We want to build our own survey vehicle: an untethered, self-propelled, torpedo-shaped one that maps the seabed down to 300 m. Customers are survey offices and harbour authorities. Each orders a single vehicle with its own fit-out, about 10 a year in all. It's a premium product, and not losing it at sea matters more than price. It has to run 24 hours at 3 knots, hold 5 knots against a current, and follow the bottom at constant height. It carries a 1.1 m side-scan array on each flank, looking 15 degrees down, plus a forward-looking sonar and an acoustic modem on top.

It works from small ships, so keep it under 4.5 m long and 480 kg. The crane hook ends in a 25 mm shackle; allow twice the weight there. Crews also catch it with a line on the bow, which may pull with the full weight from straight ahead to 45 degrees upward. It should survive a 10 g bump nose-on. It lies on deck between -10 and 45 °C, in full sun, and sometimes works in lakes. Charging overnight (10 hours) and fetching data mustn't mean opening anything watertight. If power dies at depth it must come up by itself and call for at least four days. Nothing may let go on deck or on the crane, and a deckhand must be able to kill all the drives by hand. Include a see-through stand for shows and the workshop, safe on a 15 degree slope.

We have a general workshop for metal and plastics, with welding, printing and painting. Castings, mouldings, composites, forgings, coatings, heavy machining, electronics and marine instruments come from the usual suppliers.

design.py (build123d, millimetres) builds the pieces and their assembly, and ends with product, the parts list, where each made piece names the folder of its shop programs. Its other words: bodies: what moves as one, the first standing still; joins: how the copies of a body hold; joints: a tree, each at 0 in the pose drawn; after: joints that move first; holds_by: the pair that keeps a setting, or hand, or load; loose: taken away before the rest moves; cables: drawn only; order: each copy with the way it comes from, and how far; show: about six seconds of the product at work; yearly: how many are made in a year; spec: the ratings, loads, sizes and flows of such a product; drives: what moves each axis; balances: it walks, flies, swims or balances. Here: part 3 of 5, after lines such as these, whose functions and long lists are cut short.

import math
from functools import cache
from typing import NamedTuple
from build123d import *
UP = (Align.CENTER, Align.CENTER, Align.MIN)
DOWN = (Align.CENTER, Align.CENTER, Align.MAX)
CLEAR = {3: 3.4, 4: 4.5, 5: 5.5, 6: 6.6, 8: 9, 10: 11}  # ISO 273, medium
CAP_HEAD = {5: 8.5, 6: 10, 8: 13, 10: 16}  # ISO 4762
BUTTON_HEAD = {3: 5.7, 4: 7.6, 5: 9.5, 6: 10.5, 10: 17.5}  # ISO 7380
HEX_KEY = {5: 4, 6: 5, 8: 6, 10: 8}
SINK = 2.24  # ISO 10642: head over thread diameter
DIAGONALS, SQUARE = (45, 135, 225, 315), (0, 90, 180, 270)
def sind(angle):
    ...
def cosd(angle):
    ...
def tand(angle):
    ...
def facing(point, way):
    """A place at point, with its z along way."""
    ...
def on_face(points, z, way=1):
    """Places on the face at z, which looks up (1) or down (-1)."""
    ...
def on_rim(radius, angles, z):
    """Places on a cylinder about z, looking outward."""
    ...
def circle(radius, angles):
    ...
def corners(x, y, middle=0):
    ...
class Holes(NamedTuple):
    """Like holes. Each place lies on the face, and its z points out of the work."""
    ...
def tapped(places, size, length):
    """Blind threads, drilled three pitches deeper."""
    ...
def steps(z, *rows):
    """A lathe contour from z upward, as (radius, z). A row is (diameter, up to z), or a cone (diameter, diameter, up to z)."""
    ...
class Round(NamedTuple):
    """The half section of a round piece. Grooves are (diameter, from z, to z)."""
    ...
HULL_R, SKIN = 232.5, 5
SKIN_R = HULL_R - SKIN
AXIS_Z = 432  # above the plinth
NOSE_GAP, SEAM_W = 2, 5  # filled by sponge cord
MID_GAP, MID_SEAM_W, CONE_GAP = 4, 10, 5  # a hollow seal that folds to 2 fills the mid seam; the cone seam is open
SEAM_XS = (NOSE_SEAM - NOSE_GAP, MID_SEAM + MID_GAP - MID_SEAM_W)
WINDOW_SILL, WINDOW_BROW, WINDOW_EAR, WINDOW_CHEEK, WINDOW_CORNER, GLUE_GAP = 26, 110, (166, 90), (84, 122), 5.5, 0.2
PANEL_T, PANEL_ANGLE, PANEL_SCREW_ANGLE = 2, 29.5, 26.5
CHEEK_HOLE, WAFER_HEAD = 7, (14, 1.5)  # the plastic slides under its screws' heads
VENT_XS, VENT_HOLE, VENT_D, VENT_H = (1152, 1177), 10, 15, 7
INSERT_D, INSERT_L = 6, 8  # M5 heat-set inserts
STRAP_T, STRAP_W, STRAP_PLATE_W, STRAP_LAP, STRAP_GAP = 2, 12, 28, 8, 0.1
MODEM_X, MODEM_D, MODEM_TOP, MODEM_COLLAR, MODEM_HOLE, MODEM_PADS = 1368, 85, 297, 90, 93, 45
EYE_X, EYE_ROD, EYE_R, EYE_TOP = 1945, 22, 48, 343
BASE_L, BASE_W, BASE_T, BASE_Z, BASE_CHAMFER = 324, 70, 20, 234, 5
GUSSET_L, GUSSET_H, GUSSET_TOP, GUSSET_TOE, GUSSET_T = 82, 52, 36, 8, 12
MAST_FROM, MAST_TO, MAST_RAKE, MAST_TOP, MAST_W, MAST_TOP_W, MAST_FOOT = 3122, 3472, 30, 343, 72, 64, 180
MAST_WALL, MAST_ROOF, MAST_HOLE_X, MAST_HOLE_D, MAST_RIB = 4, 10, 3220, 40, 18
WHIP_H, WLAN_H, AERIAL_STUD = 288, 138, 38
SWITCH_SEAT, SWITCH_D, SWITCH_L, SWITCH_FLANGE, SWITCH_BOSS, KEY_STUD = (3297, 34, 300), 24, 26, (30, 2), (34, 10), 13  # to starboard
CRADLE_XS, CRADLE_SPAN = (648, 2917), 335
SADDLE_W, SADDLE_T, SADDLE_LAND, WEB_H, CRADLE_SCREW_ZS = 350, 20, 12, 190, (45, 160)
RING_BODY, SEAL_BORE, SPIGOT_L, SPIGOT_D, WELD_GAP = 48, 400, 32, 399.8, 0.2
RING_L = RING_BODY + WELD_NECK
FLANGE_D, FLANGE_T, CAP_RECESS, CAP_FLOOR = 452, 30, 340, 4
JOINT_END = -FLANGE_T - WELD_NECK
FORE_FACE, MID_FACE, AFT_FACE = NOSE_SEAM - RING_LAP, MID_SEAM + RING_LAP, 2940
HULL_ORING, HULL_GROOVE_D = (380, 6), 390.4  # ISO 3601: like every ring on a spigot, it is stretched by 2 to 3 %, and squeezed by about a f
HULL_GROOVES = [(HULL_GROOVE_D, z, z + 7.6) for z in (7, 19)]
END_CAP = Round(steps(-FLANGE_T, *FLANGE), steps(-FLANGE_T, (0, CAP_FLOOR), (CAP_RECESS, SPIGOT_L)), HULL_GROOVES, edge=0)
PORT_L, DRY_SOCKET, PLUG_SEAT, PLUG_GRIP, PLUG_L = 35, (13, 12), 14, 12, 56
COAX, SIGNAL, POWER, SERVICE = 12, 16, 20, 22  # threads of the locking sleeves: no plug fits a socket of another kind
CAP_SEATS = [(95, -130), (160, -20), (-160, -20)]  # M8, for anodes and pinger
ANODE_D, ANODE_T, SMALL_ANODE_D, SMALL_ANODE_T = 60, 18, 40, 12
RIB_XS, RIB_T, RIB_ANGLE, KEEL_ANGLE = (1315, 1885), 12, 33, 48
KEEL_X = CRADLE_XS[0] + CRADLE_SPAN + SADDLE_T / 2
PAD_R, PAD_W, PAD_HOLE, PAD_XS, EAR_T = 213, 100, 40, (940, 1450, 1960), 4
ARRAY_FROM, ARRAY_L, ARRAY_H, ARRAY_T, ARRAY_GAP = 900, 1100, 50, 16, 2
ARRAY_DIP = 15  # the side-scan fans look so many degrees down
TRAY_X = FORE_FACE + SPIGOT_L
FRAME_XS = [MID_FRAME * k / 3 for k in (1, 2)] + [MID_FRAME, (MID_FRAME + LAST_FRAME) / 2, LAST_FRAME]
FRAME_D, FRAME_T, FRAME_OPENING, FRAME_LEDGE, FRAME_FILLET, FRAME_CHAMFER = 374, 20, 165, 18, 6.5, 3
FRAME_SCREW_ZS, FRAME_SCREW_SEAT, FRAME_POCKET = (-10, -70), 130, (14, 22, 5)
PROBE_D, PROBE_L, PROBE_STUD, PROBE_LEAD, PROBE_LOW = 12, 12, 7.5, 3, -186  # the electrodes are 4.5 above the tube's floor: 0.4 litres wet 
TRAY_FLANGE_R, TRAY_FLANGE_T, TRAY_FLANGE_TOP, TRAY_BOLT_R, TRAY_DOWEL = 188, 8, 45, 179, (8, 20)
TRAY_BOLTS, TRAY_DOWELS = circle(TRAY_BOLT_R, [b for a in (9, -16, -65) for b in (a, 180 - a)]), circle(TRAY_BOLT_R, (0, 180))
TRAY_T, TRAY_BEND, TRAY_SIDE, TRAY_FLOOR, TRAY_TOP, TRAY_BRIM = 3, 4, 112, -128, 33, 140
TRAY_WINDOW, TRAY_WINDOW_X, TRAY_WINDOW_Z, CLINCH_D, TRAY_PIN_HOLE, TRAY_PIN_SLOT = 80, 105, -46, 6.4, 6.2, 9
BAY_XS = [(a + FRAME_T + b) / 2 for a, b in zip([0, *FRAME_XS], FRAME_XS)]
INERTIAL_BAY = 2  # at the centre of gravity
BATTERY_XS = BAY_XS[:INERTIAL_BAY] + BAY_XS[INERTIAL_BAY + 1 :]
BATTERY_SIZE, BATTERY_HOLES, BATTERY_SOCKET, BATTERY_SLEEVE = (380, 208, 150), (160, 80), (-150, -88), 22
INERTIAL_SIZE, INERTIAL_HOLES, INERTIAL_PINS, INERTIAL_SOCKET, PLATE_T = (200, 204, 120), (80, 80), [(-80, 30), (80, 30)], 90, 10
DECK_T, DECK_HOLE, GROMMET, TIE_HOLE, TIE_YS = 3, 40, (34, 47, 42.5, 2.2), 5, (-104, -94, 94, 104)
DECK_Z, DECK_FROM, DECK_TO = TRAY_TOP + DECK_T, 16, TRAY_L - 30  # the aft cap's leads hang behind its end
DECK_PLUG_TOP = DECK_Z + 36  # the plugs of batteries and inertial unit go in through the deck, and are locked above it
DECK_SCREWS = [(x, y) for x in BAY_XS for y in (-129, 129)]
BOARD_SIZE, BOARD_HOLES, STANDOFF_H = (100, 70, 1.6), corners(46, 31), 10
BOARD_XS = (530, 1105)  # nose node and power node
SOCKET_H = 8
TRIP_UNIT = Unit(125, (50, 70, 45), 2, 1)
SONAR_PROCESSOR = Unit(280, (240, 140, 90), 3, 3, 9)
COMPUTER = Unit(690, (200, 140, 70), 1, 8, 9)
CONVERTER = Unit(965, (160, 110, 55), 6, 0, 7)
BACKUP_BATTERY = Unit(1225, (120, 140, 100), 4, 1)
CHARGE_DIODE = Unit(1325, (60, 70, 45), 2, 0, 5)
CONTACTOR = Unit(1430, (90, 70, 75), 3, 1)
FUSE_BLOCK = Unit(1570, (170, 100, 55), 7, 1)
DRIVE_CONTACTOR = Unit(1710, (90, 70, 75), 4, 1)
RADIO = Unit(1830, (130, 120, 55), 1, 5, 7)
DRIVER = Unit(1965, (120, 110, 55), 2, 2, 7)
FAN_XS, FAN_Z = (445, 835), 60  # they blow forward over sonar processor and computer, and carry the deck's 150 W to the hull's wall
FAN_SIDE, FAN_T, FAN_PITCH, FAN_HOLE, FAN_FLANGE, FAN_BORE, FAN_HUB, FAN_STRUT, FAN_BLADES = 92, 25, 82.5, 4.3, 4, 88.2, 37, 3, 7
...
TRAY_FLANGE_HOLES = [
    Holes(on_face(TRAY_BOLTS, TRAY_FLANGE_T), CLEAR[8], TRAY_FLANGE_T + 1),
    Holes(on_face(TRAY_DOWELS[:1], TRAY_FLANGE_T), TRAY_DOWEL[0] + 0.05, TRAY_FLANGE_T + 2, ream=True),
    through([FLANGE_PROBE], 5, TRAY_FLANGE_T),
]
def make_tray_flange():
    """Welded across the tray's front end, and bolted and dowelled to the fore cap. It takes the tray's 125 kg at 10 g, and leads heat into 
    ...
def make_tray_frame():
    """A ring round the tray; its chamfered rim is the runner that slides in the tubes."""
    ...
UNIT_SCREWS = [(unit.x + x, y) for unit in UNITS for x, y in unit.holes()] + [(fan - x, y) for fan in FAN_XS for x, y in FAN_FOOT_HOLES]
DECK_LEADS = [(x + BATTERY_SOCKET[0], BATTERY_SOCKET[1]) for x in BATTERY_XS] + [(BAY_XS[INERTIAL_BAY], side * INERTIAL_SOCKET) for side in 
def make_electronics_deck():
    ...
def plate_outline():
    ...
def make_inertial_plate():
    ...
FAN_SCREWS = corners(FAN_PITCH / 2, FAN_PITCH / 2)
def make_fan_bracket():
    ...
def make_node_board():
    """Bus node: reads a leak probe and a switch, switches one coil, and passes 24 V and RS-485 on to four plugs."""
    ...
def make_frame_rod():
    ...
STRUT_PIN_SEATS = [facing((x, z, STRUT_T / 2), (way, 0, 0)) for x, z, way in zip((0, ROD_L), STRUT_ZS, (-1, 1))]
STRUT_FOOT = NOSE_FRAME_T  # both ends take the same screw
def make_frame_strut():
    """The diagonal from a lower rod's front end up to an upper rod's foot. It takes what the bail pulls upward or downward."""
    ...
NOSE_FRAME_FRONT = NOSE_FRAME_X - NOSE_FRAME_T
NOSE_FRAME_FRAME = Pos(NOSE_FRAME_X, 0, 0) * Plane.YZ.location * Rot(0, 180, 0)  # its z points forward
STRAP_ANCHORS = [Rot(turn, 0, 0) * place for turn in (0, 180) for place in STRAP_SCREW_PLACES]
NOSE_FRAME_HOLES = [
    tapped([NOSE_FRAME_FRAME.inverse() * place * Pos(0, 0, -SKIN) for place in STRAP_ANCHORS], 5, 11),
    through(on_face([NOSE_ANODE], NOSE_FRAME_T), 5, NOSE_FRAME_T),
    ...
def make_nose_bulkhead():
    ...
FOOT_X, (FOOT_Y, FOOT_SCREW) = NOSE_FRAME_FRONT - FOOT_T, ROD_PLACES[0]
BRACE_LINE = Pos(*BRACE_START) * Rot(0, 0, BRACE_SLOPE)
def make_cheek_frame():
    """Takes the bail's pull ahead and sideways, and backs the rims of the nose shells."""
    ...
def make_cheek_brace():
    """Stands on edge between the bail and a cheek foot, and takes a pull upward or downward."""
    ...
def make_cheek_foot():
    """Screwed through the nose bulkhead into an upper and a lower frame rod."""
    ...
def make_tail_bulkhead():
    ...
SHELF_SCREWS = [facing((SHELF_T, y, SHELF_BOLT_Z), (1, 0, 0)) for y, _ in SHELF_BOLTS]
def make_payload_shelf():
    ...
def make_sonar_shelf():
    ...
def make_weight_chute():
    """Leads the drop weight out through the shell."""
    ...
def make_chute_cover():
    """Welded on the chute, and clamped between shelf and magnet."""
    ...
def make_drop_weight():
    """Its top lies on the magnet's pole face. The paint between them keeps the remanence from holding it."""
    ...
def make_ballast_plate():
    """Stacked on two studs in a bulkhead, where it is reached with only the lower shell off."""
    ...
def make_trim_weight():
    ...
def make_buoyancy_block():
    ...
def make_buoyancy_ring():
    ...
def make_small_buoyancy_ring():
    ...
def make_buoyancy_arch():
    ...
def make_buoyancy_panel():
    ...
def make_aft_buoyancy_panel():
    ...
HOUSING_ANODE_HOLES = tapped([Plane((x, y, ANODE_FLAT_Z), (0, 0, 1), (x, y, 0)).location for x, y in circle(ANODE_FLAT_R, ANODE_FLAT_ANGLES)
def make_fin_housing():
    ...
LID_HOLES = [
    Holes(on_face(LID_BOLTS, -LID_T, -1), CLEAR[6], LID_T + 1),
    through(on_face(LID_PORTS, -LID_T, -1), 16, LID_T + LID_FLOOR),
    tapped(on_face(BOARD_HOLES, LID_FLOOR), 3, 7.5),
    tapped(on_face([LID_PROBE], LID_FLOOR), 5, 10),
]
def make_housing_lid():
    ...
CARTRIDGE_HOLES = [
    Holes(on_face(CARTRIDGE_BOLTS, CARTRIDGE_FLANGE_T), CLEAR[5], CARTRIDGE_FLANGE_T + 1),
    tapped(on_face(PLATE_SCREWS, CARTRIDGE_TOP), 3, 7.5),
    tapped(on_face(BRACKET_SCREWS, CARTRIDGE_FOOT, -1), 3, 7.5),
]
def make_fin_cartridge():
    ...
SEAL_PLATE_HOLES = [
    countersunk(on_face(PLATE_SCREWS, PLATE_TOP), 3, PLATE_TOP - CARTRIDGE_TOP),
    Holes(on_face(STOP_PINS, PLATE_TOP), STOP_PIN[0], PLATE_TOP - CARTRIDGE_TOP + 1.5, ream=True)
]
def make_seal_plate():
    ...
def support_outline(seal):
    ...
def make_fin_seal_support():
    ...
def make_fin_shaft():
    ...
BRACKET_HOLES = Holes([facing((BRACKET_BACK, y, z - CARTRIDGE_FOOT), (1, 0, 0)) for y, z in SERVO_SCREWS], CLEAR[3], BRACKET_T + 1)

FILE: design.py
def make_fin():
    """Root and tip follow the hull's taper. The boss reaches through the shell, and its slot takes the shaft's cross pin."""
    with BuildPart() as fin:
        planes = [Plane((0, 0, r - FLAT_R), (cosd(FIN_SLOPE), 0, -sind(FIN_SLOPE)), (sind(FIN_SLOPE), 0, cosd(FIN_SLOPE))) for r, _, _ in (FIN_ROOT, FIN_TIP)]
        loft([foil(plane, ahead, behind, FIN_THICKNESS * (ahead + behind)) for plane, (_, ahead, behind) in zip(planes, (FIN_ROOT, FIN_TIP))])
        with Locations((0, 0, PLATE_TOP + 1)):
            Cylinder(FIN_BOSS / 2, FIN_BOSS_TOP - PLATE_TOP - 1, align=UP)
            socket_r = (SHAFT_HEAD_D + PRINT_FIT) / 2
            Cylinder(socket_r, SHAFT_TOP - PLATE_TOP - 1, align=UP, mode=Mode.SUBTRACT)
            Cone(socket_r + 0.8, socket_r, 0.8, align=UP, mode=Mode.SUBTRACT)
            Box(FIN_BOSS + 2, CROSS_PIN[0] + PRINT_FIT, CROSS_PIN_Z + CROSS_PIN[0] / 2 - PLATE_TOP, align=UP, mode=Mode.SUBTRACT)
        with Locations((0, 0, FIN_SCREW_SEAT)):  # the draw screw is reached from the tip
            Cylinder(FIN_WELL / 2, FIN_TIP[0], align=UP, mode=Mode.SUBTRACT)
            Cylinder(CLEAR[6] / 2, FIN_SCREW_SEAT - SHAFT_TOP, align=DOWN, mode=Mode.SUBTRACT)
    return fin.part


# ======== Thruster

THRUSTER_HOLES = [Holes(on_face(LID_BOLTS, LID_T), CLEAR[6], LID_T + 1), tapped(on_face(BELL_BOLTS, NECK_L), 5, 11)]
BELL_HOLES = [Holes(on_face(BELL_BOLTS, BELL_T), CLEAR[5], BELL_T + 1), tapped(on_face(CARRIER_BOLTS, BELL_L), 5, 12)]
CARRIER_HOLES = [Holes(on_face(CARRIER_BOLTS, CARRIER_T), CLEAR[5], CARRIER_T + 1), through(on_face(CONE_BOLTS, CARRIER_T), 5, CARRIER_T)]
PROP_SHAFT_HOLE = tapped(on_face([(0, 0)], SHAFT_NOSE, -1), 8, 14)
KEY_SEATS = [Plane((d / 2 - KEY_SHAFT_DEPTH, 0, z), (0, 0, 1), (1, 0, 0)).location for d, z in KEYWAYS]

def make_thruster_housing():
    """Closes the fin housing, and carries the stator at its far end, where the sea cools it."""
    with BuildPart() as housing:
        revolve(half_section(THRUSTER_HOUSING), Axis.Z)
        drill(*THRUSTER_HOLES)
    return housing.part


def make_bearing_bell():
    with BuildPart() as bell:
        revolve(half_section(BEARING_BELL), Axis.Z)
        drill(*BELL_HOLES)
    return bell.part


def make_seal_carrier():
    with BuildPart() as carrier:
        revolve(half_section(SEAL_CARRIER), Axis.Z)
        drill(*CARRIER_HOLES)
    return carrier.part


def make_propeller_seal_support():
    with BuildPart() as ring:
        extrude(support_outline(PROP_SEAL), SUPPORT_T)
    return ring.part


def make_propeller_shaft():
    with BuildPart() as shaft:
        revolve(half_section(PROP_SHAFT), Axis.Z)
        with BuildSketch(*[Plane(seat) for seat in KEY_SEATS]):
            SlotOverall(KEY_L, KEY_W)
        extrude(amount=KEY_W, mode=Mode.SUBTRACT)
        drill(PROP_SHAFT_HOLE)
    return shaft.part


def keyway(bore):
    with BuildSketch() as way:
        Rectangle(bore / 2 + KEY_HUB_DEPTH, KEY_W, align=(Align.MIN, Align.CENTER))
    return way.sketch


def make_rotor_hub():
    with BuildPart() as hub:
        revolve(half_section(ROTOR_HUB), Axis.Z)
        extrude(keyway(HUB_BORE), ROTOR_Z, mode=Mode.SUBTRACT)
    return hub.part


def blade():
    """One blade along +x, of constant pitch, raked aft. It drives ahead when it turns about -z."""
    sections = []
    for r, chord, thickness in BLADE_ROWS:
        pitch = math.degrees(math.atan(BLADE_PITCH / (2 * math.pi * r)))
        plane = Plane((r, 0, BLADE_Z + (r - BLADE_ROWS[0][0]) * tand(BLADE_RAKE)), (0, cosd(pitch), sind(pitch)), (1, 0, 0))
        sections.append(foil(plane, chord / 2, chord / 2, thickness))
    with BuildPart() as one:
        loft(sections)
    return one.part


BUSH_HOLES = countersunk(on_face(BUSH_SCREWS, 0, -1), 5, BUSH_FLANGE_T)
PROP_INSERTS = on_face(BUSH_SCREWS, BUSH_FLANGE_T, -1)


def make_propeller_bush():
    """Takes the key and the nut's clamp, which the plastic hub wouldn't bear."""
    with BuildPart() as bush:
        revolve(half_section(PROP_BUSH), Axis.Z)
        extrude(keyway(BUSH_BORE), HUB_GRIP, mode=Mode.SUBTRACT)
        drill(BUSH_HOLES)
    return bush.part


def make_propeller():
    one = blade()
    with BuildPart() as propeller:
        revolve(half_section(PROP_HUB), Axis.Z)
        with PolarLocations(0, len(DIAGONALS), DIAGONALS[0]):
            add(one)
        drill(Holes(PROP_INSERTS, INSERT_D, INSERT_L + 2))
    return propeller.part


# ======== Standard parts


def hexagon(flats, z=0):
    with BuildSketch(Plane.XY.offset(z)) as plan:
        RegularPolygon(flats / 2, 6, major_radius=False)
    return plan.sketch


@cache
def turned_part(*rows, z=0, bore=0, edge=0.3):
    """A plain round part, from rows as steps() takes them."""
    with BuildPart() as part:
        revolve(half_section(Round(steps(z, *rows), steps(z, (bore, rows[-1][-1])) if bore else [], edge=edge)), Axis.Z)
    return part.part


def socket_screw(rows, length, key, top):
    with BuildPart() as screw:
        add(turned_part(*rows, z=-length))
        extrude(hexagon(key, top), -0.6 * key, mode=Mode.SUBTRACT)
    return screw.part


@cache
def cap_screw(d, length):
    return socket_screw([(d, 0), (CAP_HEAD[d], d)], length, HEX_KEY[d], d)


@cache
def button_screw(d, length):
    head = BUTTON_HEAD[d]
    return socket_screw([(d, 0), (head, 0.08 * d), (head, 0.85 * head, 0.3 * d), (0.85 * head, 0.45 * head, 0.55 * d)], length, 0.6 * d, 0.55 * d)


@cache
def countersunk_screw(d, length):
    return socket_screw([(d, (1 - SINK) * d / 2), (d, SINK * d, 0)], length, 0.6 * d, 0)


@cache
def wafer_screw(d, length):
    head, height = WAFER_HEAD
    return socket_screw([(d, 0), (head, height / 3), (head, head / 2, height)], length, 0.6 * d, height)


@cache
def set_screw(d, length):
    return socket_screw([(d, 0)], length, d / 2, 0)


@cache
def tapping_screw(d, length):
    with BuildPart() as screw:
        add(turned_part((0.2 * d, d, 0.8 * d - length), (d, 0), (1.9 * d, 0.45 * d), (1.9 * d, 1.2 * d, 0.8 * d), z=-length))
        with Locations((0, 0, 0.8 * d)):
            with PolarLocations(0, 2, 0, 180):
                Box(d, 0.2 * d, 0.4 * d, align=DOWN, mode=Mode.SUBTRACT)
    return screw.part


@cache
def nut(d, flats, height, collar=0):
    with BuildPart() as part:
        extrude(hexagon(flats), height)
        if collar:
            Cylinder(0.47 * flats, height + collar, align=UP)
        Hole(d / 2)
    return part.part


def washer(bore, d, t):
    return turned_part((d, t), bore=bore, edge=0)


def dowel(d, length):
    return turned_part((d, length), edge=0.1 * d)


def insert():
    return turned_part((INSERT_D, 0), z=-INSERT_L, bore=5, edge=0)


def make_grommet():
    bore, d, barb, lip = GROMMET
    return turned_part((DECK_HOLE - 1, barb, -DECK_T), (DECK_HOLE, 0), (d, lip), z=-DECK_T - 2 * lip, bore=bore, edge=0.8)


def seam_filler(width):
    return turned_part((2 * HULL_R, width), bore=2 * SKIN_R, edge=0)


def make_vent_bush():
    """Lets the air out from under the top fairing."""
    return turned_part((VENT_HOLE - GLUE_GAP, 0), (VENT_D, VENT_H - 3), (VENT_D, VENT_D - 5, VENT_H), z=-SKIN - 1, bore=6)


def make_safety_pin():
    with BuildPart() as pin:
        add(turned_part((SAFETY_PIN_D, 0), (14, 3), (SAFETY_PIN_D, 13), z=-SAFETY_PIN_GRIP - 9.5, edge=1.5))
        with Locations((0, 0, 21.5)):
            Torus(11.5, 1, rotation=(90, 0, 0))
    return pin.part


def clinch_nut():
    return turned_part((CLINCH_D, 0), (8.7, 2), z=-0.9, bore=5, edge=0)


def inner_ring(d, outside, width):
    return turned_part((d + 0.32 * (outside - d), width), bore=d, edge=0.4)


def outer_ring(d, outside, width):
    return turned_part((outside, width), bore=d + 0.32 * (outside - d) + 0.4, edge=0.4)


def o_ring(bore, cord, spigot=None):
    """In a spigot's groove it is drawn stretched on to the groove's floor, which thins its cord."""
    seat = spigot.grooves[0][0] if spigot else bore
    thinned = cord * math.sqrt((bore + cord) / (seat + cord))
    with BuildPart() as ring:
        Torus((seat + thinned) / 2, thinned / 2)
    return ring.part


@cache
def shaft_seal(d, outside, width):
    """Its lip and its open side face +z."""
    r, room = d / 2, (outside - d) / 2
    case = [(0.93, 0), (1, 0.1), (1, 0.9), (0.93, 1), (0.76, 1), (0.72, 0.95), (0.72, 0.28)]
    lip = [(0.3, 0.28), (0.25, 0.42), (0.3, 0.56), (0.36, 0.8), (0.3, 0.95), (0.23, 0.95), (0, 0.72), (0.2, 0.28), (0.22, 0)]
    with BuildPart() as seal:
        with BuildSketch(Plane.XZ):
            Polygon(*[(r + a * room, b * width) for a, b in case], *[(r + a * width, b * width) for a, b in lip], align=None)
        revolve(axis=Axis.Z)
    return seal.part


@cache
def circlip(groove, t, width, lug, side):
    """side is 1 on a shaft and -1 in a bore."""
    r = groove / 2
    with BuildPart() as clip:
        with BuildSketch():
            add(sector(*sorted((r, r + side * width)), 12, 348))
            for a in (12, 324):
                add(sector(*sorted((r, r + side * lug)), a, a + 24))
            with Locations(*circle(r + side * lug * 0.55, (24, 336))):
                Circle(0.85, mode=Mode.SUBTRACT)
        extrude(amount=t)
    return clip.part


def make_parallel_key():
    with BuildPart() as key:
        with BuildSketch():
            SlotOverall(KEY_L, KEY_W)
        extrude(amount=KEY_W)
    return key.part


def make_bearing_lock_nut():
    d, outside, height = LOCK_NUT
    with BuildPart() as ring:
        add(turned_part((32, outside, 2), (outside, height), bore=d))
        with PolarLocations(outside / 2, 4):
            Box(4, 5, 3 * height, mode=Mode.SUBTRACT)
    return ring.part


def make_board_standoff():
    with BuildPart() as standoff:
        extrude(hexagon(5.5), STANDOFF_H)
        Cylinder(1.5, 6, align=DOWN)
        with Locations((0, 0, STANDOFF_H)):
            Cylinder(1.5, 7, align=DOWN, mode=Mode.SUBTRACT)
    return standoff.part


# ======== Bought units


def bores(places, d, depth):
    """Plain blind holes in the unit that is being built."""
    with Locations(*places):
        Cylinder(d / 2, depth, align=DOWN, mode=Mode.SUBTRACT)


def dowel_seats(places, depth):
    """A hole for the first of two dowels, and for the second a slot that points at it."""
    first, second = (Plane(place) for place in places)
    bores(places[:1], 6.05, depth)
    extrude(Plane(second.origin, second.origin - first.origin, second.z_dir) * slot(8, 6.05), -depth, mode=Mode.SUBTRACT)


def port_fitting(*rows, flats=22, wired=True):
    """A fitting with an M16 x 1.5 stem, and a face seal under its hexagon. A wired one ends inside in a latching socket."""
    d, length = DRY_SOCKET
    with BuildPart() as fitting:
        add(turned_part(*[(d, -PORT_L)] * wired, (16, PLUG_SEAT / 2), *rows, z=-PORT_L - length * wired))
        extrude(hexagon(flats), PLUG_SEAT / 2 + 1)
    return fitting.part


def connector(sleeve, flats=22):
    return port_fitting((sleeve + 3, PLUG_SEAT), (sleeve, PLUG_SEAT + PLUG_GRIP), flats=flats)


def make_depth_sensor():
    return port_fitting((20, 34), (12, 38))


def make_pressure_switch():
    return port_fitting((20, 40))


def make_blanking_plug():
    return port_fitting(wired=False)


def make_vacuum_port():
    return port_fitting((18, 18), (21, 30), wired=False)


def sleeved_plug(sleeve, *rows):
    with BuildPart() as plug:
        add(turned_part(*rows, edge=1))
        bores(on_face([(0, 0)], 0, -1), sleeve, PLUG_GRIP + 1)
    return plug.part


def cable_plug(sleeve):
    return sleeved_plug(sleeve, (sleeve + 7, 26), (sleeve + 2, 42), (sleeve + 2, sleeve - 5, PLUG_L))


def make_run_plug():
    return sleeved_plug(SERVICE, (SERVICE + 7, 26), (SERVICE + 2, 42))


def deck_plug(sleeve, seat):
    """Its long locking sleeve reaches from a socket at this height up through the deck."""
    return sleeved_plug(sleeve, (sleeve + 8, DECK_PLUG_TOP - seat - 6), (sleeve, sleeve - 8, DECK_PLUG_TOP - seat))


def make_leak_probe():
    """Its two electrodes are rings at the tip, so that it works however far its stud turns. The lead leaves its side."""
    waist = PROBE_D - 3
    return turned_part((5, 0), (PROBE_D, 2 * PROBE_LEAD), (waist, 8.5), (PROBE_D, 9.5), (waist, 11), (PROBE_D, PROBE_L), z=-PROBE_STUD)


def make_anode():
    return turned_part((ANODE_D, ANODE_D - 12, ANODE_T), bore=CLEAR[8])


def make_small_anode():
    return turned_part((SMALL_ANODE_D, SMALL_ANODE_D - 8, SMALL_ANODE_T), bore=CLEAR[5])


def make_pinger():
    return turned_part((8, 0), (33, 92), (28, 100), z=-12, edge=1)


def hanging_unit(d, length):
    """A round unit that hangs under a shelf by four M6, with its cable's gland on top."""
    with BuildPart() as unit:
        add(turned_part((d, 0), (16, GLAND_H), z=-length, edge=1.5))
        bores(on_face(corners(SHELF_PATTERN, SHELF_PATTERN), 0), 6, 14)
    return unit.part


def make_doppler_log():
    with BuildPart() as log:
        add(hanging_unit(LOG_D, LOG_L))
        bores([Rot(0, 0, a) * Pos(34, 0, -LOG_L + 6) * Rot(0, 160, 0) * Pos(0, 0, 16) for a in DIAGONALS], 44, 19)  # four beams, 20 degrees out
        dowel_seats(on_face(LOG_PINS, 0), 9)
    return log.part


def make_altimeter():
    return hanging_unit(ALTIMETER_D, ALTIMETER_L)


def make_release_magnet():
    return hanging_unit(MAGNET_D, MAGNET_L)


def make_forward_sonar():
    """Its curved array looks along -x."""
    length, width, height = SONAR_SIZE
    with BuildPart() as sonar:
        with BuildSketch() as plan:
            Rectangle(length, width)
            fillet(plan.vertices().group_by(Axis.X)[0], 50)
        extrude(amount=height)
        chamfer(sonar.edges().group_by(Axis.Z)[-1], 5)
        with Locations(facing((length / 2, 0, CABLE_SLOT_Z - SONAR_SHELF_Z), (1, 0, 0))):
            Cylinder(8, GLAND_H, align=UP)
        bores(on_face(corners(SHELF_PATTERN, SHELF_PATTERN), 0, -1), 6, 14)
    return sonar.part


ARRAY_EARS = [x - ARRAY_FROM for x in PAD_XS]
EAR_HOLES = [(x, y) for x in ARRAY_EARS for y in (-PAD_HOLE, PAD_HOLE)]


def make_side_scan_array():
    with BuildPart() as array:
        Box(ARRAY_L, ARRAY_H, ARRAY_T, align=(Align.MIN, Align.CENTER, Align.MIN))
        chamfer(array.edges().group_by(Axis.Z)[-1], 3)
        with Locations(*[(x, 0, 0) for x in ARRAY_EARS]):
            Box(24, 2 * PAD_HOLE + 16, EAR_T, align=UP)
        bores(on_face(EAR_HOLES, EAR_T), CLEAR[5], EAR_T)
    return array.part


def make_acoustic_modem():
    with BuildPart() as modem:
        add(turned_part((MODEM_COLLAR, HULL_R + 6 - PAD_R), (MODEM_D, MODEM_TOP - PAD_R), edge=2))
        with BuildSketch():
            RectangleRounded(2 * MODEM_PADS + 18, 2 * PAD_HOLE + 18, 8)
        extrude(amount=EAR_T)
        bores(on_face(corners(MODEM_PADS, PAD_HOLE), EAR_T), CLEAR[5], EAR_T)
    return modem.part


def mast_fitting(*rows):
    """It stands on the mast by an M12 stud, whose end is the socket for its lead."""
    return turned_part((12, 0), *rows, z=-AERIAL_STUD, edge=1.5)


def make_radio_whip():
    return mast_fitting((20, 8), (17, 110), (12, WHIP_H))


def make_wireless_aerial():
    return mast_fitting((36, 22), (36, 19, 85), (19, WLAN_H))


def make_satellite_aerial():
    return mast_fitting((50, 24), (50, 42, 34), (42, 22, 39))


def make_strobe():
    return mast_fitting((32, 18), (32, 20, 24))


def make_stop_switch():
    with BuildPart() as switch:
        add(turned_part((SWITCH_D, 0), SWITCH_FLANGE, z=-SWITCH_L))
        bores(on_face([(0, 0)], SWITCH_FLANGE[1]), 12, KEY_STUD + 3)
    return switch.part


def make_arming_key():
    """A thumb screw with a magnet in its tip. The drives have power only while it is screwed into the stop switch."""
    with BuildPart() as key:
        add(turned_part((12, 0), (24, 4), z=-KEY_STUD, edge=1))
        with BuildSketch():
            SlotOverall(22, 6)
        extrude(amount=16)
    return key.part


def make_battery_module():
    length, width, height = BATTERY_SIZE
    with BuildPart() as battery:
        Box(length, width, height, align=UP)
        fillet(battery.edges().filter_by(Axis.Z), 8)
        with Locations((0, 0, height)):
            Box(length - 130, width - 70, 2, align=DOWN, mode=Mode.SUBTRACT)  # lid over the protection board
        with Locations((*BATTERY_SOCKET, height)):
            Box(50, 50, 30, align=DOWN, mode=Mode.SUBTRACT)
        with Locations((*BATTERY_SOCKET, height - 30)):
            Cylinder(BATTERY_SLEEVE / 2, 30, align=UP)
            Cylinder(BATTERY_SLEEVE / 2 + 3, 30 - PLUG_GRIP, align=UP)
        bores(on_face(corners(*BATTERY_HOLES), 0, -1), 6, 12)
    return battery.part


def make_inertial_unit():
    length, width, height = INERTIAL_SIZE
    with BuildPart() as unit:
        extrude(plate_outline(), height)
        with Locations((0, 0, height)):
            Cylinder(70, 12, align=UP)  # cover of the fibre coils
            with GridLocations(0, 2 * INERTIAL_SOCKET, 1, 2):
                Cylinder(SIGNAL / 2, PLUG_GRIP, align=UP)
        bores(on_face(corners(*INERTIAL_HOLES), 0, -1), 6, 15)
        dowel_seats(on_face(INERTIAL_PINS, 0, -1), 12)
    return unit.part


def boxed(unit):
    length, width, height = unit.size
    with BuildPart() as box:
        Box(length, width, height, align=UP)
        fillet(box.edges().filter_by(Axis.Z), 4)
        if unit.fins:
            with Locations((0, 0, height)):
                with GridLocations(0, width / (unit.fins + 1), 1, unit.fins):
                    Box(length, 7, 8, align=DOWN, mode=Mode.SUBTRACT)
        with Locations(*[facing(spot, (0, side, 0)) for side in (-1, 1) for spot in unit.sockets(side)]):
            Cylinder(7, SOCKET_H, align=UP)
        bores(on_face(unit.holes(), 0, -1), 5, 12)
    return box.part


def make_fan_frame():
    """The air leaves past the struts, towards -z."""
    with BuildPart() as frame:
        with BuildSketch(Plane.XY, Plane.XY.offset(FAN_T - FAN_FLANGE)):
            RectangleRounded(FAN_SIDE, FAN_SIDE, 4)
        extrude(amount=FAN_FLANGE)
        Cylinder(FAN_SIDE / 2 - 0.2, FAN_T, align=UP)
        Hole(FAN_BORE / 2)
        Cylinder(FAN_HUB / 2, FAN_STRUT, align=UP)
        with PolarLocations(0, 2, 0, 180):
            Box(FAN_BORE + 1, 4, FAN_STRUT, align=UP)
        bores(on_face(FAN_SCREWS, FAN_T), FAN_HOLE, FAN_T)
    return frame.part


def make_fan_impeller():
    with BuildPart() as impeller:
        add(turned_part((FAN_HUB, FAN_T - 0.5), z=FAN_STRUT + 0.4, edge=1))
        with Locations((0, 0, (FAN_STRUT + FAN_T) / 2)):
            with PolarLocations(0, FAN_BLADES):
                Box(FAN_BORE / 2 - 3, 28, 1.2, rotation=(38, 0, 0), align=(Align.MIN, Align.CENTER, Align.CENTER))
    return impeller.part


SERVO_SOCKET_Z = SERVO_TOP - SERVO_H / 2


def make_fin_servo():
    with BuildPart() as servo:
        with Locations((0, 0, SERVO_TOP)):
            Box(SERVO_W, SERVO_W, SERVO_H, align=DOWN)
            chamfer(servo.edges().filter_by(Axis.Z), 3)
            Cylinder(9, 6, align=DOWN, mode=Mode.SUBTRACT)
        with Locations(facing((-SERVO_W / 2, 0, SERVO_SOCKET_Z), (-1, 0, 0))):
            Cylinder(5, SERVO_SOCKET, align=UP)
        bores([facing((SERVO_W / 2, y, z), (1, 0, 0)) for y, z in SERVO_SCREWS], 3, 7)
    return servo.part


def make_fin_servo_output():
    d, length = SERVO_SHAFT
    with BuildPart() as output:
        add(turned_part((17.9, SERVO_TOP), (d, SERVO_TOP + length), z=SERVO_TOP - 5.9))
        with Locations((FLAT_DEPTH - d / 2, 0, SERVO_TOP + 1)):
            Box(d, d, length, align=(Align.MAX, Align.CENTER, Align.MIN), mode=Mode.SUBTRACT)
    return output.part


def make_fin_coupling():
    middle, top = SERVO_TOP + SERVO_SHAFT[1] + 0.5, COUPLING_Z + COUPLING_L
    with BuildPart() as coupling:
        revolve(
            half_section(
                Round(
                    steps(COUPLING_Z, (COUPLING_D, top)), steps(COUPLING_Z, (SERVO_SHAFT[0], middle), (SMALL_BEARING[0], top)),
                    [(COUPLING_D - 3, middle - 1.5, middle + 1.5)]
                )
            ),
            Axis.Z
        )
        bores([facing((-COUPLING_D / 2, 0, z), (-1, 0, 0)) for _, z in COUPLING_SCREWS], COUPLING_THREAD, COUPLING_D / 2)
    return coupling.part


def make_motor_stator():
    """Laminations, end windings, three phase leads at -x and the Hall board at +x."""
    winding, top = (MOTOR_D - 2 * MOTOR_RIM, MOTOR_GAP_D + 2.6), MOTOR_STACK + MOTOR_ENDS
    with BuildPart() as stator:
        revolve(
            half_section(
                Round(
                    steps(-MOTOR_ENDS, (winding[0], 0), (MOTOR_D, MOTOR_STACK), (winding[0], top)),
                    steps(-MOTOR_ENDS, (winding[1], 0), (MOTOR_GAP_D, MOTOR_STACK), (winding[1], top))
                )
            ),
            Axis.Z
        )
        with PolarLocations(MOTOR_GAP_D / 2, MOTOR_SLOTS):
            Box(2.4, 1.2, MOTOR_STACK, align=UP, mode=Mode.SUBTRACT)
        with Locations(*[(x, y, top) for x, y in circle(MOTOR_LEAD_R, (176, 180, 184))]):
            Cylinder(1.3, MOTOR_LEAD_L, align=UP)
        extrude(sector(MOTOR_LEAD_R - 4, MOTOR_LEAD_R + 3, -40, 40, Plane.XY.offset(top)), 2.5, dir=(0, 0, 1))
    return stator.part


def make_motor_rotor():
    outer = MOTOR_GAP_D / 2 - MOTOR_GAP
    with BuildPart() as rotor:
        add(turned_part((2 * outer, MOTOR_STACK + 2), z=-2, bore=MOTOR_BORE, edge=0.5))
        with PolarLocations(outer, MOTOR_POLES):  # between the magnets
            Box(6, 0.5, 3 * MOTOR_STACK, mode=Mode.SUBTRACT)
    return rotor.part


# ======== Where the pieces stand

HULL = Pos(0, 0, AXIS_Z)
HALVES = [HULL, HULL * Rot(180, 0, 0)]  # upper and lower
FLANKS = [HULL * Rot(90, 0, 0), HULL * Rot(-90, 0, 0)]  # z to port, z to starboard
FLIP = Rot(180, 0, 0)


def station(x, forward=False):
    """On the hull's axis, with y up and z aft or forward."""
    return HULL * Pos(x, 0, 0) * Plane.YZ.location * Rot(0, 180 * forward, 0)


def each(frames, places):
    return [frame * place for frame in frames for place in places]


def lifted(places, height):
    return [place * Pos(0, 0, height) for place in places]


def in_groove(groove):
    return Pos(0, 0, (groove[1] + groove[2]) / 2)


def on_tube(x, angle):
    """A rib or pad on the pressure tube; 0 is on top, 90 to port."""
    return HULL * Rot(angle, 0, 0) * Pos(x - RIB_T / 2, 0, 0) * Plane.YZ.location


FORE, MID, AFT = station(FORE_FACE), station(MID_FACE, True), station(AFT_FACE, True)
TRAY = HULL * Pos(TRAY_X, 0, 0)
DECK = TRAY * Pos(0, 0, DECK_Z)
BASE = HULL * Pos(EYE_X, 0, BASE_Z)
MODEM = HULL * Pos(MODEM_X, 0, PAD_R)
INERTIAL = TRAY * Pos(BAY_XS[INERTIAL_BAY], 0, TRAY_FLOOR + TRAY_T)
LID, NECK, BELL, CARRIER = (station(x) for x in (HOUSING_X, HOUSING_END, BELL_X, CARRIER_X))
SHAFT, PROP = (place * Rot(0, 0, PROP_POSE) for place in (BELL, station(PROP_X)))
KEYS = each([SHAFT], KEY_SEATS)
MOTOR = station(STATOR_X + MOTOR_STACK, True) * Rot(0, 0, 180)
FINS = [HULL * Pos(FIN_X, 0, 0) * Rot(a, 0, 0) * Pos(0, 0, FLAT_R) for a in DIAGONALS]
FIN_NAMES = ["upper port fin", "lower port fin", "lower starboard fin", "upper starboard fin"]
SADDLES = [Pos(x + k * CRADLE_SPAN, 0, 0) * Plane.YZ.location for x in CRADLE_XS for k in (0, 1)]
WEBS = [Pos(x + (CRADLE_SPAN + SADDLE_T) / 2, SADDLE_T / 2, 0) * Plane.XZ.location for x in CRADLE_XS]
SIDE_RIBS = [on_tube(x, 90) for x in RIB_XS] + [on_tube(x, -90) * Pos(0, 0, RIB_T) * Rot(0, 180, 0) for x in RIB_XS]
ARRAY_ANGLES = (90 + ARRAY_DIP, -90 - ARRAY_DIP)
PADS = [on_tube(x, a) for a in ARRAY_ANGLES for x in PAD_XS] + [on_tube(MODEM_X + side * MODEM_PADS, 0) for side in (-1, 1)]
ARRAYS = [HULL * Rot(a, 0, 0) * Pos(ARRAY_FROM, 0, PAD_R) for a in ARRAY_ANGLES]
GUARDS = [HULL * Pos(MODEM_X, 0, HULL_R) * Rot(0, 0, turn) for turn in (0, 180)]
FRAMES = [station(TRAY_X + x) for x in FRAME_XS]
BATTERIES = [TRAY * Pos(x, 0, TRAY_FLOOR + TRAY_T) for x in BATTERY_XS]
BOARD_FEET = [*(DECK * Pos(x, 0, 0) for x in BOARD_XS), LID * Pos(0, 0, LID_FLOOR)]
BOARDS = lifted(BOARD_FEET, STANDOFF_H)
TRAY_FLANGE = station(TRAY_X)
FAN_BRACKETS = [DECK * Pos(x, 0, 0) * Rot(0, 0, 180) for x in FAN_XS]
FANS = [station(TRAY_X + x) * Pos(0, DECK_Z + FAN_Z, 0) for x in FAN_XS]
FAN_NUTS = each(FANS, on_face(FAN_SCREWS, FAN_FLANGE))
RODS = each([FORE, AFT], on_face(ROD_PLACES, -FLANGE_T, -1))
STRUTS = [HULL * Pos(NOSE_FRAME_X, side * STRUT_Y + STRUT_T / 2, 0) * Plane.XZ.location for side in (1, -1)]
STRUT_PINS = each(STRUTS, lifted(STRUT_PIN_SEATS, STRUT_DOWEL_OUT - STRUT_DOWEL[1]))
SHELVES = [HULL * Pos(FORE_FACE - FLANGE_T, 0, SHELF_Z) * Rot(0, 0, 180), HULL * WEIGHT_SHELF]
SONAR_SHELF = HULL * Pos(NOSE_FRAME_FRONT, 0, SONAR_SHELF_Z) * Rot(0, 180, 0)
LOG, RELEASE, ALTIMETER = HULL * Pos(LOG_X, 0, SHELF_Z), SHELVES[1] * Pos(SHELF_REACH, 0, 0), HULL * Pos(ALTIMETER_X, 0, SONAR_SHELF_Z - SHELF_T)
MAGNET = RELEASE * Pos(0, 0, -CHUTE_COVER_T)
SAFETY_PIN = MAGNET * facing((0, SAFETY_PIN_GRIP - CHUTE_D / 2, -SAFETY_PIN_Z), (0, 1, 0))
BRACES = each(HALVES, [BRACE_LINE * Rot(90, 0, 0) * Pos(0, 0, -BRACE_T / 2)])
FEET = [station(FOOT_X) * Rot(0, 0, turn) * Pos(FOOT_Y, 0, 0) for turn in (0, 180)]
SONAR = HULL * Pos(NOSE_FRAME_FRONT - SONAR_REACH, 0, SONAR_SHELF_Z)
WEIGHT = MAGNET * Pos(0, 0, -MAGNET_L)
FOAM_BLOCKS = [station(x) for x in (NOSE_FRAME_X + FOAM_T, NOSE_FRAME_X, TAIL_FRAME_X - 2 * FOAM_T, TAIL_FRAME_X - FOAM_T)]
FOAM_RINGS = [station(HOUSING_END + LID_T + 13 + k * FOAM_T) for k in range(3)]
FOAM_ARCHES = [LID * Pos(0, 0, FOAM_ARCH_Z) * Rot(0, 0, turn) for turn in (0, 180)]
FOAM_PANELS = [HULL * Pos(x, 0, 0) * Rot(angle, 0, 0) for angle, xs in FOAM_PANEL_ROWS for x in xs]
AFT_PANELS = [HULL * Pos(AFT_PANEL_X, 0, 0) * Rot(angle, 0, 0) for angle in AFT_PANEL_ANGLES]
STACKS = [station(NOSE_FRAME_X), station(TAIL_FRAME_X, True)]
BALLAST = [stack * Pos(0, 0, k * BALLAST_T) for stack, count in zip(STACKS, BALLAST_COUNTS) for k in range(count)]
BALLAST_WASHERS = [stack * place for stack, count in zip(STACKS, BALLAST_COUNTS) for place in on_face(BALLAST_STUDS, count * BALLAST_T)]
STUD_NUTS = [stack * place for stack, t in zip(STACKS, (NOSE_FRAME_T, TAIL_FRAME_T)) for place in on_face(BALLAST_STUDS, -t, -1)]

TRIMS = [station(x) * Pos(*spot, 0) * Rot(0, 0, 180) for x in TRIM_XS for spot in ROD_PLACES[2:]]  # their screws face the lower shells
FORE_PORTS, AFT_PORTS, LID_SEATS = each([FORE], CAP_OUTER_HOLES[0].places), each([AFT], CAP_OUTER_HOLES[0].places), each([LID], LID_HOLES[1].places)
SIGNAL_PORTS = [FORE_PORTS[n] for n in (0, 2, 3, 4, 6, 7)] + [AFT_PORTS[n] for n in (1, 2, 4, 8, 9)] + LID_SEATS[1:3]  # on one cap, each is keyed differently
POWER_PORTS, COAX_PORTS = [AFT_PORTS[3], LID_SEATS[0]], [AFT_PORTS[n] for n in (6, 5, 0)]
STROBE_PORT, SERVICE_PORT, SWITCH_PORT, RELEASE_PORT = (AFT_PORTS[n] for n in (4, 7, 8, 9))
PRESSURE_SWITCH, DEPTH_SENSOR, SPARE_PORT = (FORE_PORTS[n] for n in (1, 5, 9))
VACUUM_PORTS = [FORE_PORTS[8], LID_SEATS[3]]
BATTERY_SEAT, INERTIAL_SEAT = (TRAY_FLOOR + TRAY_T + z for z in (BATTERY_SIZE[2] - PLUG_GRIP, PLATE_T + INERTIAL_SIZE[2]))
BATTERY_PLUGS, INERTIAL_PLUGS = each([TRAY], on_face(DECK_LEADS[:-2], BATTERY_SEAT)), each([TRAY], on_face(DECK_LEADS[-2:], INERTIAL_SEAT))
PROBES = [TRAY_FLANGE * FLANGE_PROBE, FRAMES[-1] * FRAME_PROBE, LID * Pos(*LID_PROBE, LID_FLOOR)]
*ANODES, PINGER = each([FORE], on_face(CAP_SEATS[2:], -FLANGE_T, -1)) + each([AFT], on_face(CAP_SEATS, -FLANGE_T, -1))
SMALL_ANODES = each([HULL * NOSE_FRAME_FRAME], NOSE_FRAME_HOLES[1].places) + each([LID], HOUSING_ANODE_HOLES.places)
STROBE, WHIP, WLAN, SATELLITE = AERIALS = [HULL * Pos(x, 0, MAST_TOP) for x in AERIAL_XS]
MAST_PLUGS = [place * Pos(0, 0, PLUG_GRIP + 1 - AERIAL_STUD) * FLIP for place in AERIALS]
SWITCH = HULL * SWITCH_PLACE
HULL_ORINGS = each([FORE, MID, AFT], [in_groove(groove) for groove in HULL_GROOVES])
LID_ORINGS = [LID * in_groove(LID_GROOVE[0]), NECK * in_groove(THRUSTER_HOUSING.grooves[0])]
THRUST_BEARINGS = [BELL * Pos(0, 0, THRUST_Z + k * THRUST_BEARING[2]) for k in range(2)]
TRAY_NUT_SEATS = [facing((x + FRAME_T / 2, side * (TRAY_SIDE - TRAY_T), z), (0, -side, 0)) for x in FRAME_XS for z in FRAME_SCREW_ZS for side in (1, -1)]
CLINCH_NUTS = each([TRAY], TRAY_NUT_SEATS + on_face(DECK_SCREWS, TRAY_TOP - TRAY_T, -1))
FOOT_NUTS = each(FAN_BRACKETS, on_face(FAN_FOOT_HOLES, FAN_BRACKET_T))
INSERT_HOSTS = {
    "Tail cone-1": each([HULL], CONE_INSERTS), "Mast-1": each([HULL], MAST_INSERTS), "Hatch frame-1": each([HULL], HATCH_INSERTS),
    "Propeller-1": each([PROP], PROP_INSERTS)
}
INSERTS = [place for places in INSERT_HOSTS.values() for place in places]
STANDOFFS = each(BOARD_FEET, on_face(BOARD_HOLES, 0))
MAST_WASHERS = [HULL * place * Pos(0, 0, -SKIN - 0.1) * FLIP for place in MAST_HOLES[0].places]
FIN_WASHERS = lifted(FINS, FIN_SCREW_SEAT)
SHELF_NUTS = each([station(NOSE_FRAME_X)], on_face(SHELF_BOLTS, 0))
AERIAL_NUTS = [place * Pos(0, 0, -MAST_ROOF) * FLIP for place in AERIALS]
STOP_PIN_PLACES = each(FINS, on_face(STOP_PINS, CARTRIDGE_TOP))
CROSS_PINS = each(FINS, [facing((-CROSS_PIN[1] / 2, 0, CROSS_PIN_Z), (1, 0, 0))])
PLATE_PINS = each([INERTIAL], on_face(INERTIAL_PINS, -TRAY_T - 1))
LOG_DOWELS = each([LOG], on_face(LOG_PINS, SHELF_T, -1))
STYLES = {
    "ISO4762": cap_screw, "ISO7380": button_screw, "ISO10642": countersunk_screw, "ISO4026": set_screw, "TAPPING": tapping_screw, "WAFER": wafer_screw
}

SCREWS = {  # standard, diameter, length, places; all stainless A4
    "Hull bolt": ("ISO4762", 8, 45, each([FORE, MID, AFT], FLANGE_HOLES.places)),
    "Shell screw": ("ISO10642", 5, 16, each(HALVES, NOSE_SHELL_HOLES[0].places) + each(HALVES, AFT_SHELL_SCREWS.places)),
    "Slip screw": ("WAFER", 5, 14, each(HALVES, SLIP_SCREWS)),
    "Hatch screw": ("ISO10642", 5, 12, each([HULL], HATCH_SCREWS.places)),
    "Panel screw": ("ISO7380", 5, 16, each(FLANKS, radial(PANEL_HOLES, -PANEL_T))),
    "Strap screw": ("ISO7380", 5, 16, each([HULL], lifted(STRAP_ANCHORS, STRAP_T + 2 * STRAP_GAP))),
    "Cone screw": ("ISO7380", 5, 16, each([HULL], CONE_SCREWS)),
    "Mast screw": ("ISO7380", 5, 16, lifted(MAST_WASHERS, MAST_WASHER[2])),
    "Guard screw": ("TAPPING", 4.2, 19, [HULL * place * FLIP for place in radial(GUARD_HOLES, SKIN + 0.04)]),
    "Eye bolt": ("ISO7380", 10, 40, each([BASE], BASE_HOLES[0].places)),
    "Sonar screw": ("ISO7380", 5, 12, each(ARRAYS, on_face(EAR_HOLES, EAR_T)) + each([MODEM], on_face(corners(MODEM_PADS, PAD_HOLE), EAR_T))),
    "Frame screw": ("ISO4762", 5, 25, each(FRAMES, FRAME_SCREW_PLACES)),
    "Tray screw": ("ISO4762", 8, 25, each([TRAY_FLANGE], TRAY_FLANGE_HOLES[0].places)),
    "Battery screw": ("ISO7380", 6, 12, each([TRAY], on_face(FLOOR_SCREWS, TRAY_FLOOR, -1))),
    "Inertial screw": ("ISO4762", 6, 25, each([TRAY], on_face(INERTIAL_SCREWS, TRAY_FLOOR, -1))),
    "Deck screw": ("ISO7380", 5, 10, each([DECK], on_face(DECK_SCREWS, 0))),
    "Unit screw": ("ISO7380", 5, 12, each([DECK], on_face(UNIT_SCREWS, -DECK_T, -1))),
    "Fan screw": ("ISO7380", 4, 14, each(FANS, on_face(FAN_SCREWS, -FAN_BRACKET_T, -1))),
    "Board screw": ("ISO7380", 3, 6, lifted(STANDOFFS, STANDOFF_H + BOARD_SIZE[2])),
    "Rod screw": ("ISO4762", 10, 25, lifted(RODS[4:], ROD_L + TAIL_FRAME_T)),
    "Bail screw": ("ISO4762", 10, 40, lifted(RODS[:4], ROD_L + NOSE_FRAME_T + FOOT_T)),
    "Strut screw": (
        "ISO4762", 8, 25,
        each([FORE], on_face(STRUT_BOLTS[1], -FLANGE_T - STRUT_FOOT, -1)) + each([station(NOSE_FRAME_FRONT)], on_face(STRUT_BOLTS[0], 0, -1))
    ),
    "Shelf screw": ("ISO4762", 8, 16, each(SHELVES, SHELF_SCREWS)),
    "Shelf bolt": ("ISO4762", 8, 30, each([station(NOSE_FRAME_FRONT - SHELF_T)], on_face(SHELF_BOLTS, 0, -1))),
    "Sensor screw": ("ISO4762", 6, 16, each([LOG, RELEASE, ALTIMETER, SONAR * FLIP], on_face(corners(SHELF_PATTERN, SHELF_PATTERN), SHELF_T))),
    "Anode screw": ("ISO4762", 8, 30, lifted(ANODES, ANODE_T)),
    "Small anode screw": ("ISO4762", 5, 20, lifted(SMALL_ANODES, SMALL_ANODE_T)),
    "Trim screw": ("ISO4026", 8, 20, each(TRIMS, on_rim(ROD_D / 2 + 20, [90], 0))),
    "Lid screw": ("ISO4762", 6, 35, each([LID], on_face(LID_BOLTS, -LID_T - TAIL_FRAME_T, -1))),
    "Thruster screw": ("ISO4762", 6, 25, each([NECK], THRUSTER_HOLES[0].places)),
    "Bell screw": ("ISO4762", 5, 20, each([BELL], BELL_HOLES[0].places)),
    "Carrier screw": ("ISO4762", 5, 20, each([CARRIER], CARRIER_HOLES[0].places)),
    "Rotor screw": ("ISO4762", 8, 16, each([BELL], on_face([(0, 0)], HUB_WEB_Z - ROTOR_WASHER[2], -1))),
    "Bush screw": ("ISO10642", 5, 12, each([PROP], BUSH_HOLES.places)),
    "Cartridge screw": ("ISO4762", 5, 14, each(FINS, CARTRIDGE_HOLES[0].places)),
    "Plate screw": ("ISO10642", 3, 12, each(FINS, SEAL_PLATE_HOLES[0].places)),
    "Bracket screw": ("ISO7380", 3, 10, each(FINS, on_face(BRACKET_SCREWS, CARTRIDGE_FOOT - BRACKET_T, -1))),
    "Servo screw": ("ISO7380", 3, 10, each(lifted(FINS, CARTRIDGE_FOOT), BRACKET_HOLES.places)),
    "Coupling screw": (
        "ISO4026", COUPLING_THREAD, COUPLING_SCREW_L,
        each(FINS, [facing((FLAT_DEPTH - d / 2 - COUPLING_SCREW_L, 0, z), (-1, 0, 0)) for d, z in COUPLING_SCREWS])
    ),
    "Fin screw": ("ISO4762", 6, 30, lifted(FIN_WASHERS, FIN_WASHER[2])),
    "Cradle screw": ("ISO7380", 5, 35, each(WEBS, lifted(WEB_HOLES.places, SADDLE_T))),
}


def placed(shape, places):
    return [place * shape for place in places]


def screws(name):
    standard, d, length, places = SCREWS[name]
    return placed(STYLES[standard](d, length), places)


def decked(unit):
    return DECK * Pos(unit.x, 0, 0) * boxed(unit)


if __name__ == "__main__":
    assembly = Compound(children=[
        station(FORE_FACE + RING_L) * make_fore_tube(),  # Fore tube
        station(MID_FACE - JOINT_END) * make_aft_tube(),  # Aft tube
        *placed(make_hull_ring(), [FORE, MID, AFT]),  # Hull ring
        MID * make_joint_ring(),  # Joint ring
        *placed(make_end_cap(), [FORE, AFT]),  # End cap
        *placed(o_ring(*HULL_ORING, END_CAP), HULL_ORINGS),  # Hull O-ring
        *placed(make_side_rib(), SIDE_RIBS),  # Side rib
        *placed(make_hull_pad(), PADS),  # Hull pad
        on_tube(KEEL_X, 180) * make_keel_rib(),  # Keel rib
        HULL * Pos(EYE_X, 0, 0) * make_lift_pad(),  # Lift pad
        *placed(connector(SIGNAL), SIGNAL_PORTS),  # Bulkhead connector
        *placed(cable_plug(SIGNAL), lifted(SIGNAL_PORTS, PLUG_SEAT)),  # Cable plug
        *placed(connector(POWER, 27), POWER_PORTS),  # Power connector
        *placed(cable_plug(POWER), lifted(POWER_PORTS, PLUG_SEAT)),  # Power plug
        *placed(connector(COAX), COAX_PORTS),  # Coaxial connector
        *placed(cable_plug(COAX), lifted(COAX_PORTS, PLUG_SEAT) + MAST_PLUGS[1:]),  # Coaxial plug
        MAST_PLUGS[0] * cable_plug(COAX),  # Strobe plug
        SERVICE_PORT * connector(SERVICE, 27),  # Service connector
        SERVICE_PORT * Pos(0, 0, PLUG_SEAT) * make_run_plug(),  # Run plug
        DEPTH_SENSOR * make_depth_sensor(),  # Depth sensor
        PRESSURE_SWITCH * make_pressure_switch(),  # Pressure switch
        SPARE_PORT * make_blanking_plug(),  # Blanking plug
        *placed(make_vacuum_port(), VACUUM_PORTS),  # Vacuum port
        *placed(make_leak_probe(), PROBES),  # Leak probe
        *placed(make_anode(), ANODES),  # Anode
        *placed(make_small_anode(), SMALL_ANODES),  # Small anode
        PINGER * make_pinger(),  # Pinger

        HALVES[0] * make_upper_nose_shell(),  # Upper nose shell
        HALVES[1] * make_lower_nose_shell(),  # Lower nose shell
        HULL * make_nose_window(),  # Nose window
        HULL * make_recovery_bail(),  # Recovery bail
        *placed(make_cheek_strap(), HALVES),  # Cheek strap
        HALVES[0] * make_top_fairing(),  # Top fairing
        HALVES[1] * make_belly_fairing(),  # Belly fairing
        *placed(make_sonar_panel(), FLANKS),  # Sonar panel
        station(SEAM_XS[0]) * seam_filler(SEAM_W),  # Seam cord
        station(SEAM_XS[1]) * seam_filler(MID_SEAM_W),  # Mid seam cord
        *placed(make_vent_bush(), each([HULL], radial(VENTS))),  # Vent bush
        HALVES[0] * make_upper_aft_shell(),  # Upper aft shell
        HALVES[1] * make_lower_aft_shell(),  # Lower aft shell
        HULL * make_hatch_frame(),  # Hatch frame
        HULL * make_hatch_cover(),  # Hatch cover
        HULL * make_tail_cone(),  # Tail cone
        *placed(insert(), INSERTS),  # Threaded insert
        *placed(make_side_scan_array(), ARRAYS),  # Side-scan array
        MODEM * make_acoustic_modem(),  # Acoustic modem
        *placed(make_modem_guard(), GUARDS),  # Modem guard
        BASE * make_eye_base(),  # Eye base
        HULL * Pos(EYE_X, 0, EYE_TOP - EYE_ROD / 2 - EYE_R) * make_lifting_eye(),  # Lifting eye
        BASE * Pos(EYE_R + EYE_ROD / 2 + WELD_GAP, GUSSET_T / 2, BASE_T) * Plane.XZ.location * make_eye_gusset(),  # Eye gusset
        HULL * make_mast(),  # Mast
        STROBE * make_strobe(),  # Strobe
        WHIP * make_radio_whip(),  # Radio whip
        WLAN * make_wireless_aerial(),  # Wireless aerial
        SATELLITE * make_satellite_aerial(),  # Satellite aerial
        *placed(nut(12, 18, 10.8, 3.6), AERIAL_NUTS),  # Aerial nut
        SWITCH * make_stop_switch(),  # Stop switch
        SWITCH * Pos(0, 0, SWITCH_FLANGE[1]) * make_arming_key(),  # Arming key
        *placed(washer(*MAST_WASHER), MAST_WASHERS),  # Mast washer

        TRAY * make_battery_tray(),  # Battery tray
        *placed(make_tray_frame(), FRAMES),  # Tray frame
        TRAY_FLANGE * make_tray_flange(),  # Tray flange
        *placed(dowel(*TRAY_DOWEL), each([TRAY_FLANGE], on_face(TRAY_DOWELS, TRAY_FLANGE_T, -1))),  # Tray dowel
        *placed(clinch_nut(), CLINCH_NUTS + FOOT_NUTS),  # Clinch nut
        *placed(make_battery_module(), BATTERIES),  # Battery module
        INERTIAL * make_inertial_plate(),  # Inertial plate
        *placed(dowel(6, 24), PLATE_PINS),  # Plate dowel
        INERTIAL * Pos(0, 0, PLATE_T) * make_inertial_unit(),  # Inertial unit
        DECK * Pos(0, 0, -DECK_T) * make_electronics_deck(),  # Electronics deck
        *placed(make_grommet(), each([DECK], on_face(DECK_LEADS, 0))),  # Grommet
        *placed(deck_plug(BATTERY_SLEEVE, BATTERY_SEAT), BATTERY_PLUGS),  # Battery plug
        *placed(deck_plug(SIGNAL, INERTIAL_SEAT), INERTIAL_PLUGS),  # Inertial plug
        decked(SONAR_PROCESSOR),  # Sonar processor
        decked(COMPUTER),  # Vehicle computer
        decked(CONVERTER),  # Converter
        decked(CONTACTOR),  # Main contactor
        decked(DRIVE_CONTACTOR),  # Drive contactor
        decked(CHARGE_DIODE),  # Charge diode
        decked(FUSE_BLOCK),  # Fuse block
        decked(BACKUP_BATTERY),  # Backup battery
        decked(RADIO),  # Radio unit
        decked(DRIVER),  # Thruster driver
        decked(TRIP_UNIT),  # Trip unit
        *placed(make_fan_bracket(), FAN_BRACKETS),  # Fan bracket
        *placed(make_fan_frame(), FANS),  # Fan frame
        *placed(make_fan_impeller(), FANS),  # Fan impeller
        *placed(nut(4, 7, 3.2, 1.8), FAN_NUTS),  # Fan nut
        *placed(make_board_standoff(), STANDOFFS),  # Board standoff
        *placed(make_node_board(), BOARDS),  # Node board

        *placed(make_frame_rod(), RODS),  # Frame rod
        *placed(make_frame_strut(), STRUTS),  # Frame strut
        *placed(dowel(*STRUT_DOWEL), STRUT_PINS),  # Strut dowel
        HULL * NOSE_FRAME_FRAME * make_nose_bulkhead(),  # Nose bulkhead
        HULL * Pos(0, 0, -CHEEK_T / 2) * make_cheek_frame(),  # Cheek frame
        *placed(make_cheek_brace(), BRACES),  # Cheek brace
        *placed(make_cheek_foot(), FEET),  # Cheek foot
        station(TAIL_FRAME_X) * make_tail_bulkhead(),  # Tail bulkhead
        *placed(make_payload_shelf(), SHELVES),  # Payload shelf

        SONAR_SHELF * make_sonar_shelf(),  # Sonar shelf
        *placed(nut(8, 13, 6.4, 3), SHELF_NUTS),  # Shelf nut
        LOG * make_doppler_log(),  # Doppler log
        *placed(dowel(*LOG_DOWEL), LOG_DOWELS),  # Log dowel
        ALTIMETER * make_altimeter(),  # Altimeter
        SONAR * make_forward_sonar(),  # Forward sonar
        MAGNET * make_release_magnet(),  # Release magnet
        WEIGHT * make_drop_weight(),  # Drop weight
        MAGNET * make_weight_chute(),  # Weight chute
        MAGNET * make_chute_cover(),  # Chute cover
        SAFETY_PIN * make_safety_pin(),  # Safety pin
        *placed(make_trim_weight(), TRIMS),  # Trim weight
        *placed(make_ballast_plate(), BALLAST),  # Ballast plate
        *placed(turned_part((10, 0), z=-BALLAST_STUD_L), each(STACKS, on_face(BALLAST_STUDS, BALLAST_STUD_OUT))),  # Ballast stud
        *placed(nut(10, 16, 8.4), STUD_NUTS),  # Stud nut
        *placed(washer(*BALLAST_WASHER), BALLAST_WASHERS),  # Ballast washer
        *placed(nut(10, 16, 8.4, 3), lifted(BALLAST_WASHERS, BALLAST_WASHER[2])),  # Ballast nut
        *placed(make_buoyancy_block(), FOAM_BLOCKS),  # Buoyancy block
        *placed(make_buoyancy_arch(), FOAM_ARCHES),  # Buoyancy arch
        *placed(make_buoyancy_ring(), FOAM_RINGS[:2]),  # Buoyancy ring
        FOAM_RINGS[2] * make_small_buoyancy_ring(),  # Small buoyancy ring
        *placed(make_buoyancy_panel(), FOAM_PANELS),  # Buoyancy panel
        *placed(make_aft_buoyancy_panel(), AFT_PANELS),  # Aft buoyancy panel

        LID * make_fin_housing(),  # Fin housing
        LID * make_housing_lid(),  # Housing lid
        *placed(o_ring(*LID_ORING, HOUSING_LID), LID_ORINGS),  # Housing O-ring
        *placed(make_fin_cartridge(), FINS),  # Fin cartridge
        *placed(make_seal_plate(), FINS),  # Seal plate
        *placed(make_fin_shaft(), FINS),  # Fin shaft
        *placed(inner_ring(*BIG_BEARING), lifted(FINS, BIG_BEARING_Z)),  # Outer fin bearing inner ring
        *placed(outer_ring(*BIG_BEARING), lifted(FINS, BIG_BEARING_Z)),  # Outer fin bearing outer ring
        *placed(inner_ring(*SMALL_BEARING), lifted(FINS, SMALL_BEARING_Z)),  # Inner fin bearing inner ring
        *placed(outer_ring(*SMALL_BEARING), lifted(FINS, SMALL_BEARING_Z)),  # Inner fin bearing outer ring
        *placed(shaft_seal(*FIN_SEAL), lifted(FINS, FIN_SEAL_Z)),  # Fin shaft seal
        *placed(make_fin_seal_support(), lifted(FINS, FIN_SEAL_Z - SUPPORT_T)),  # Fin seal support
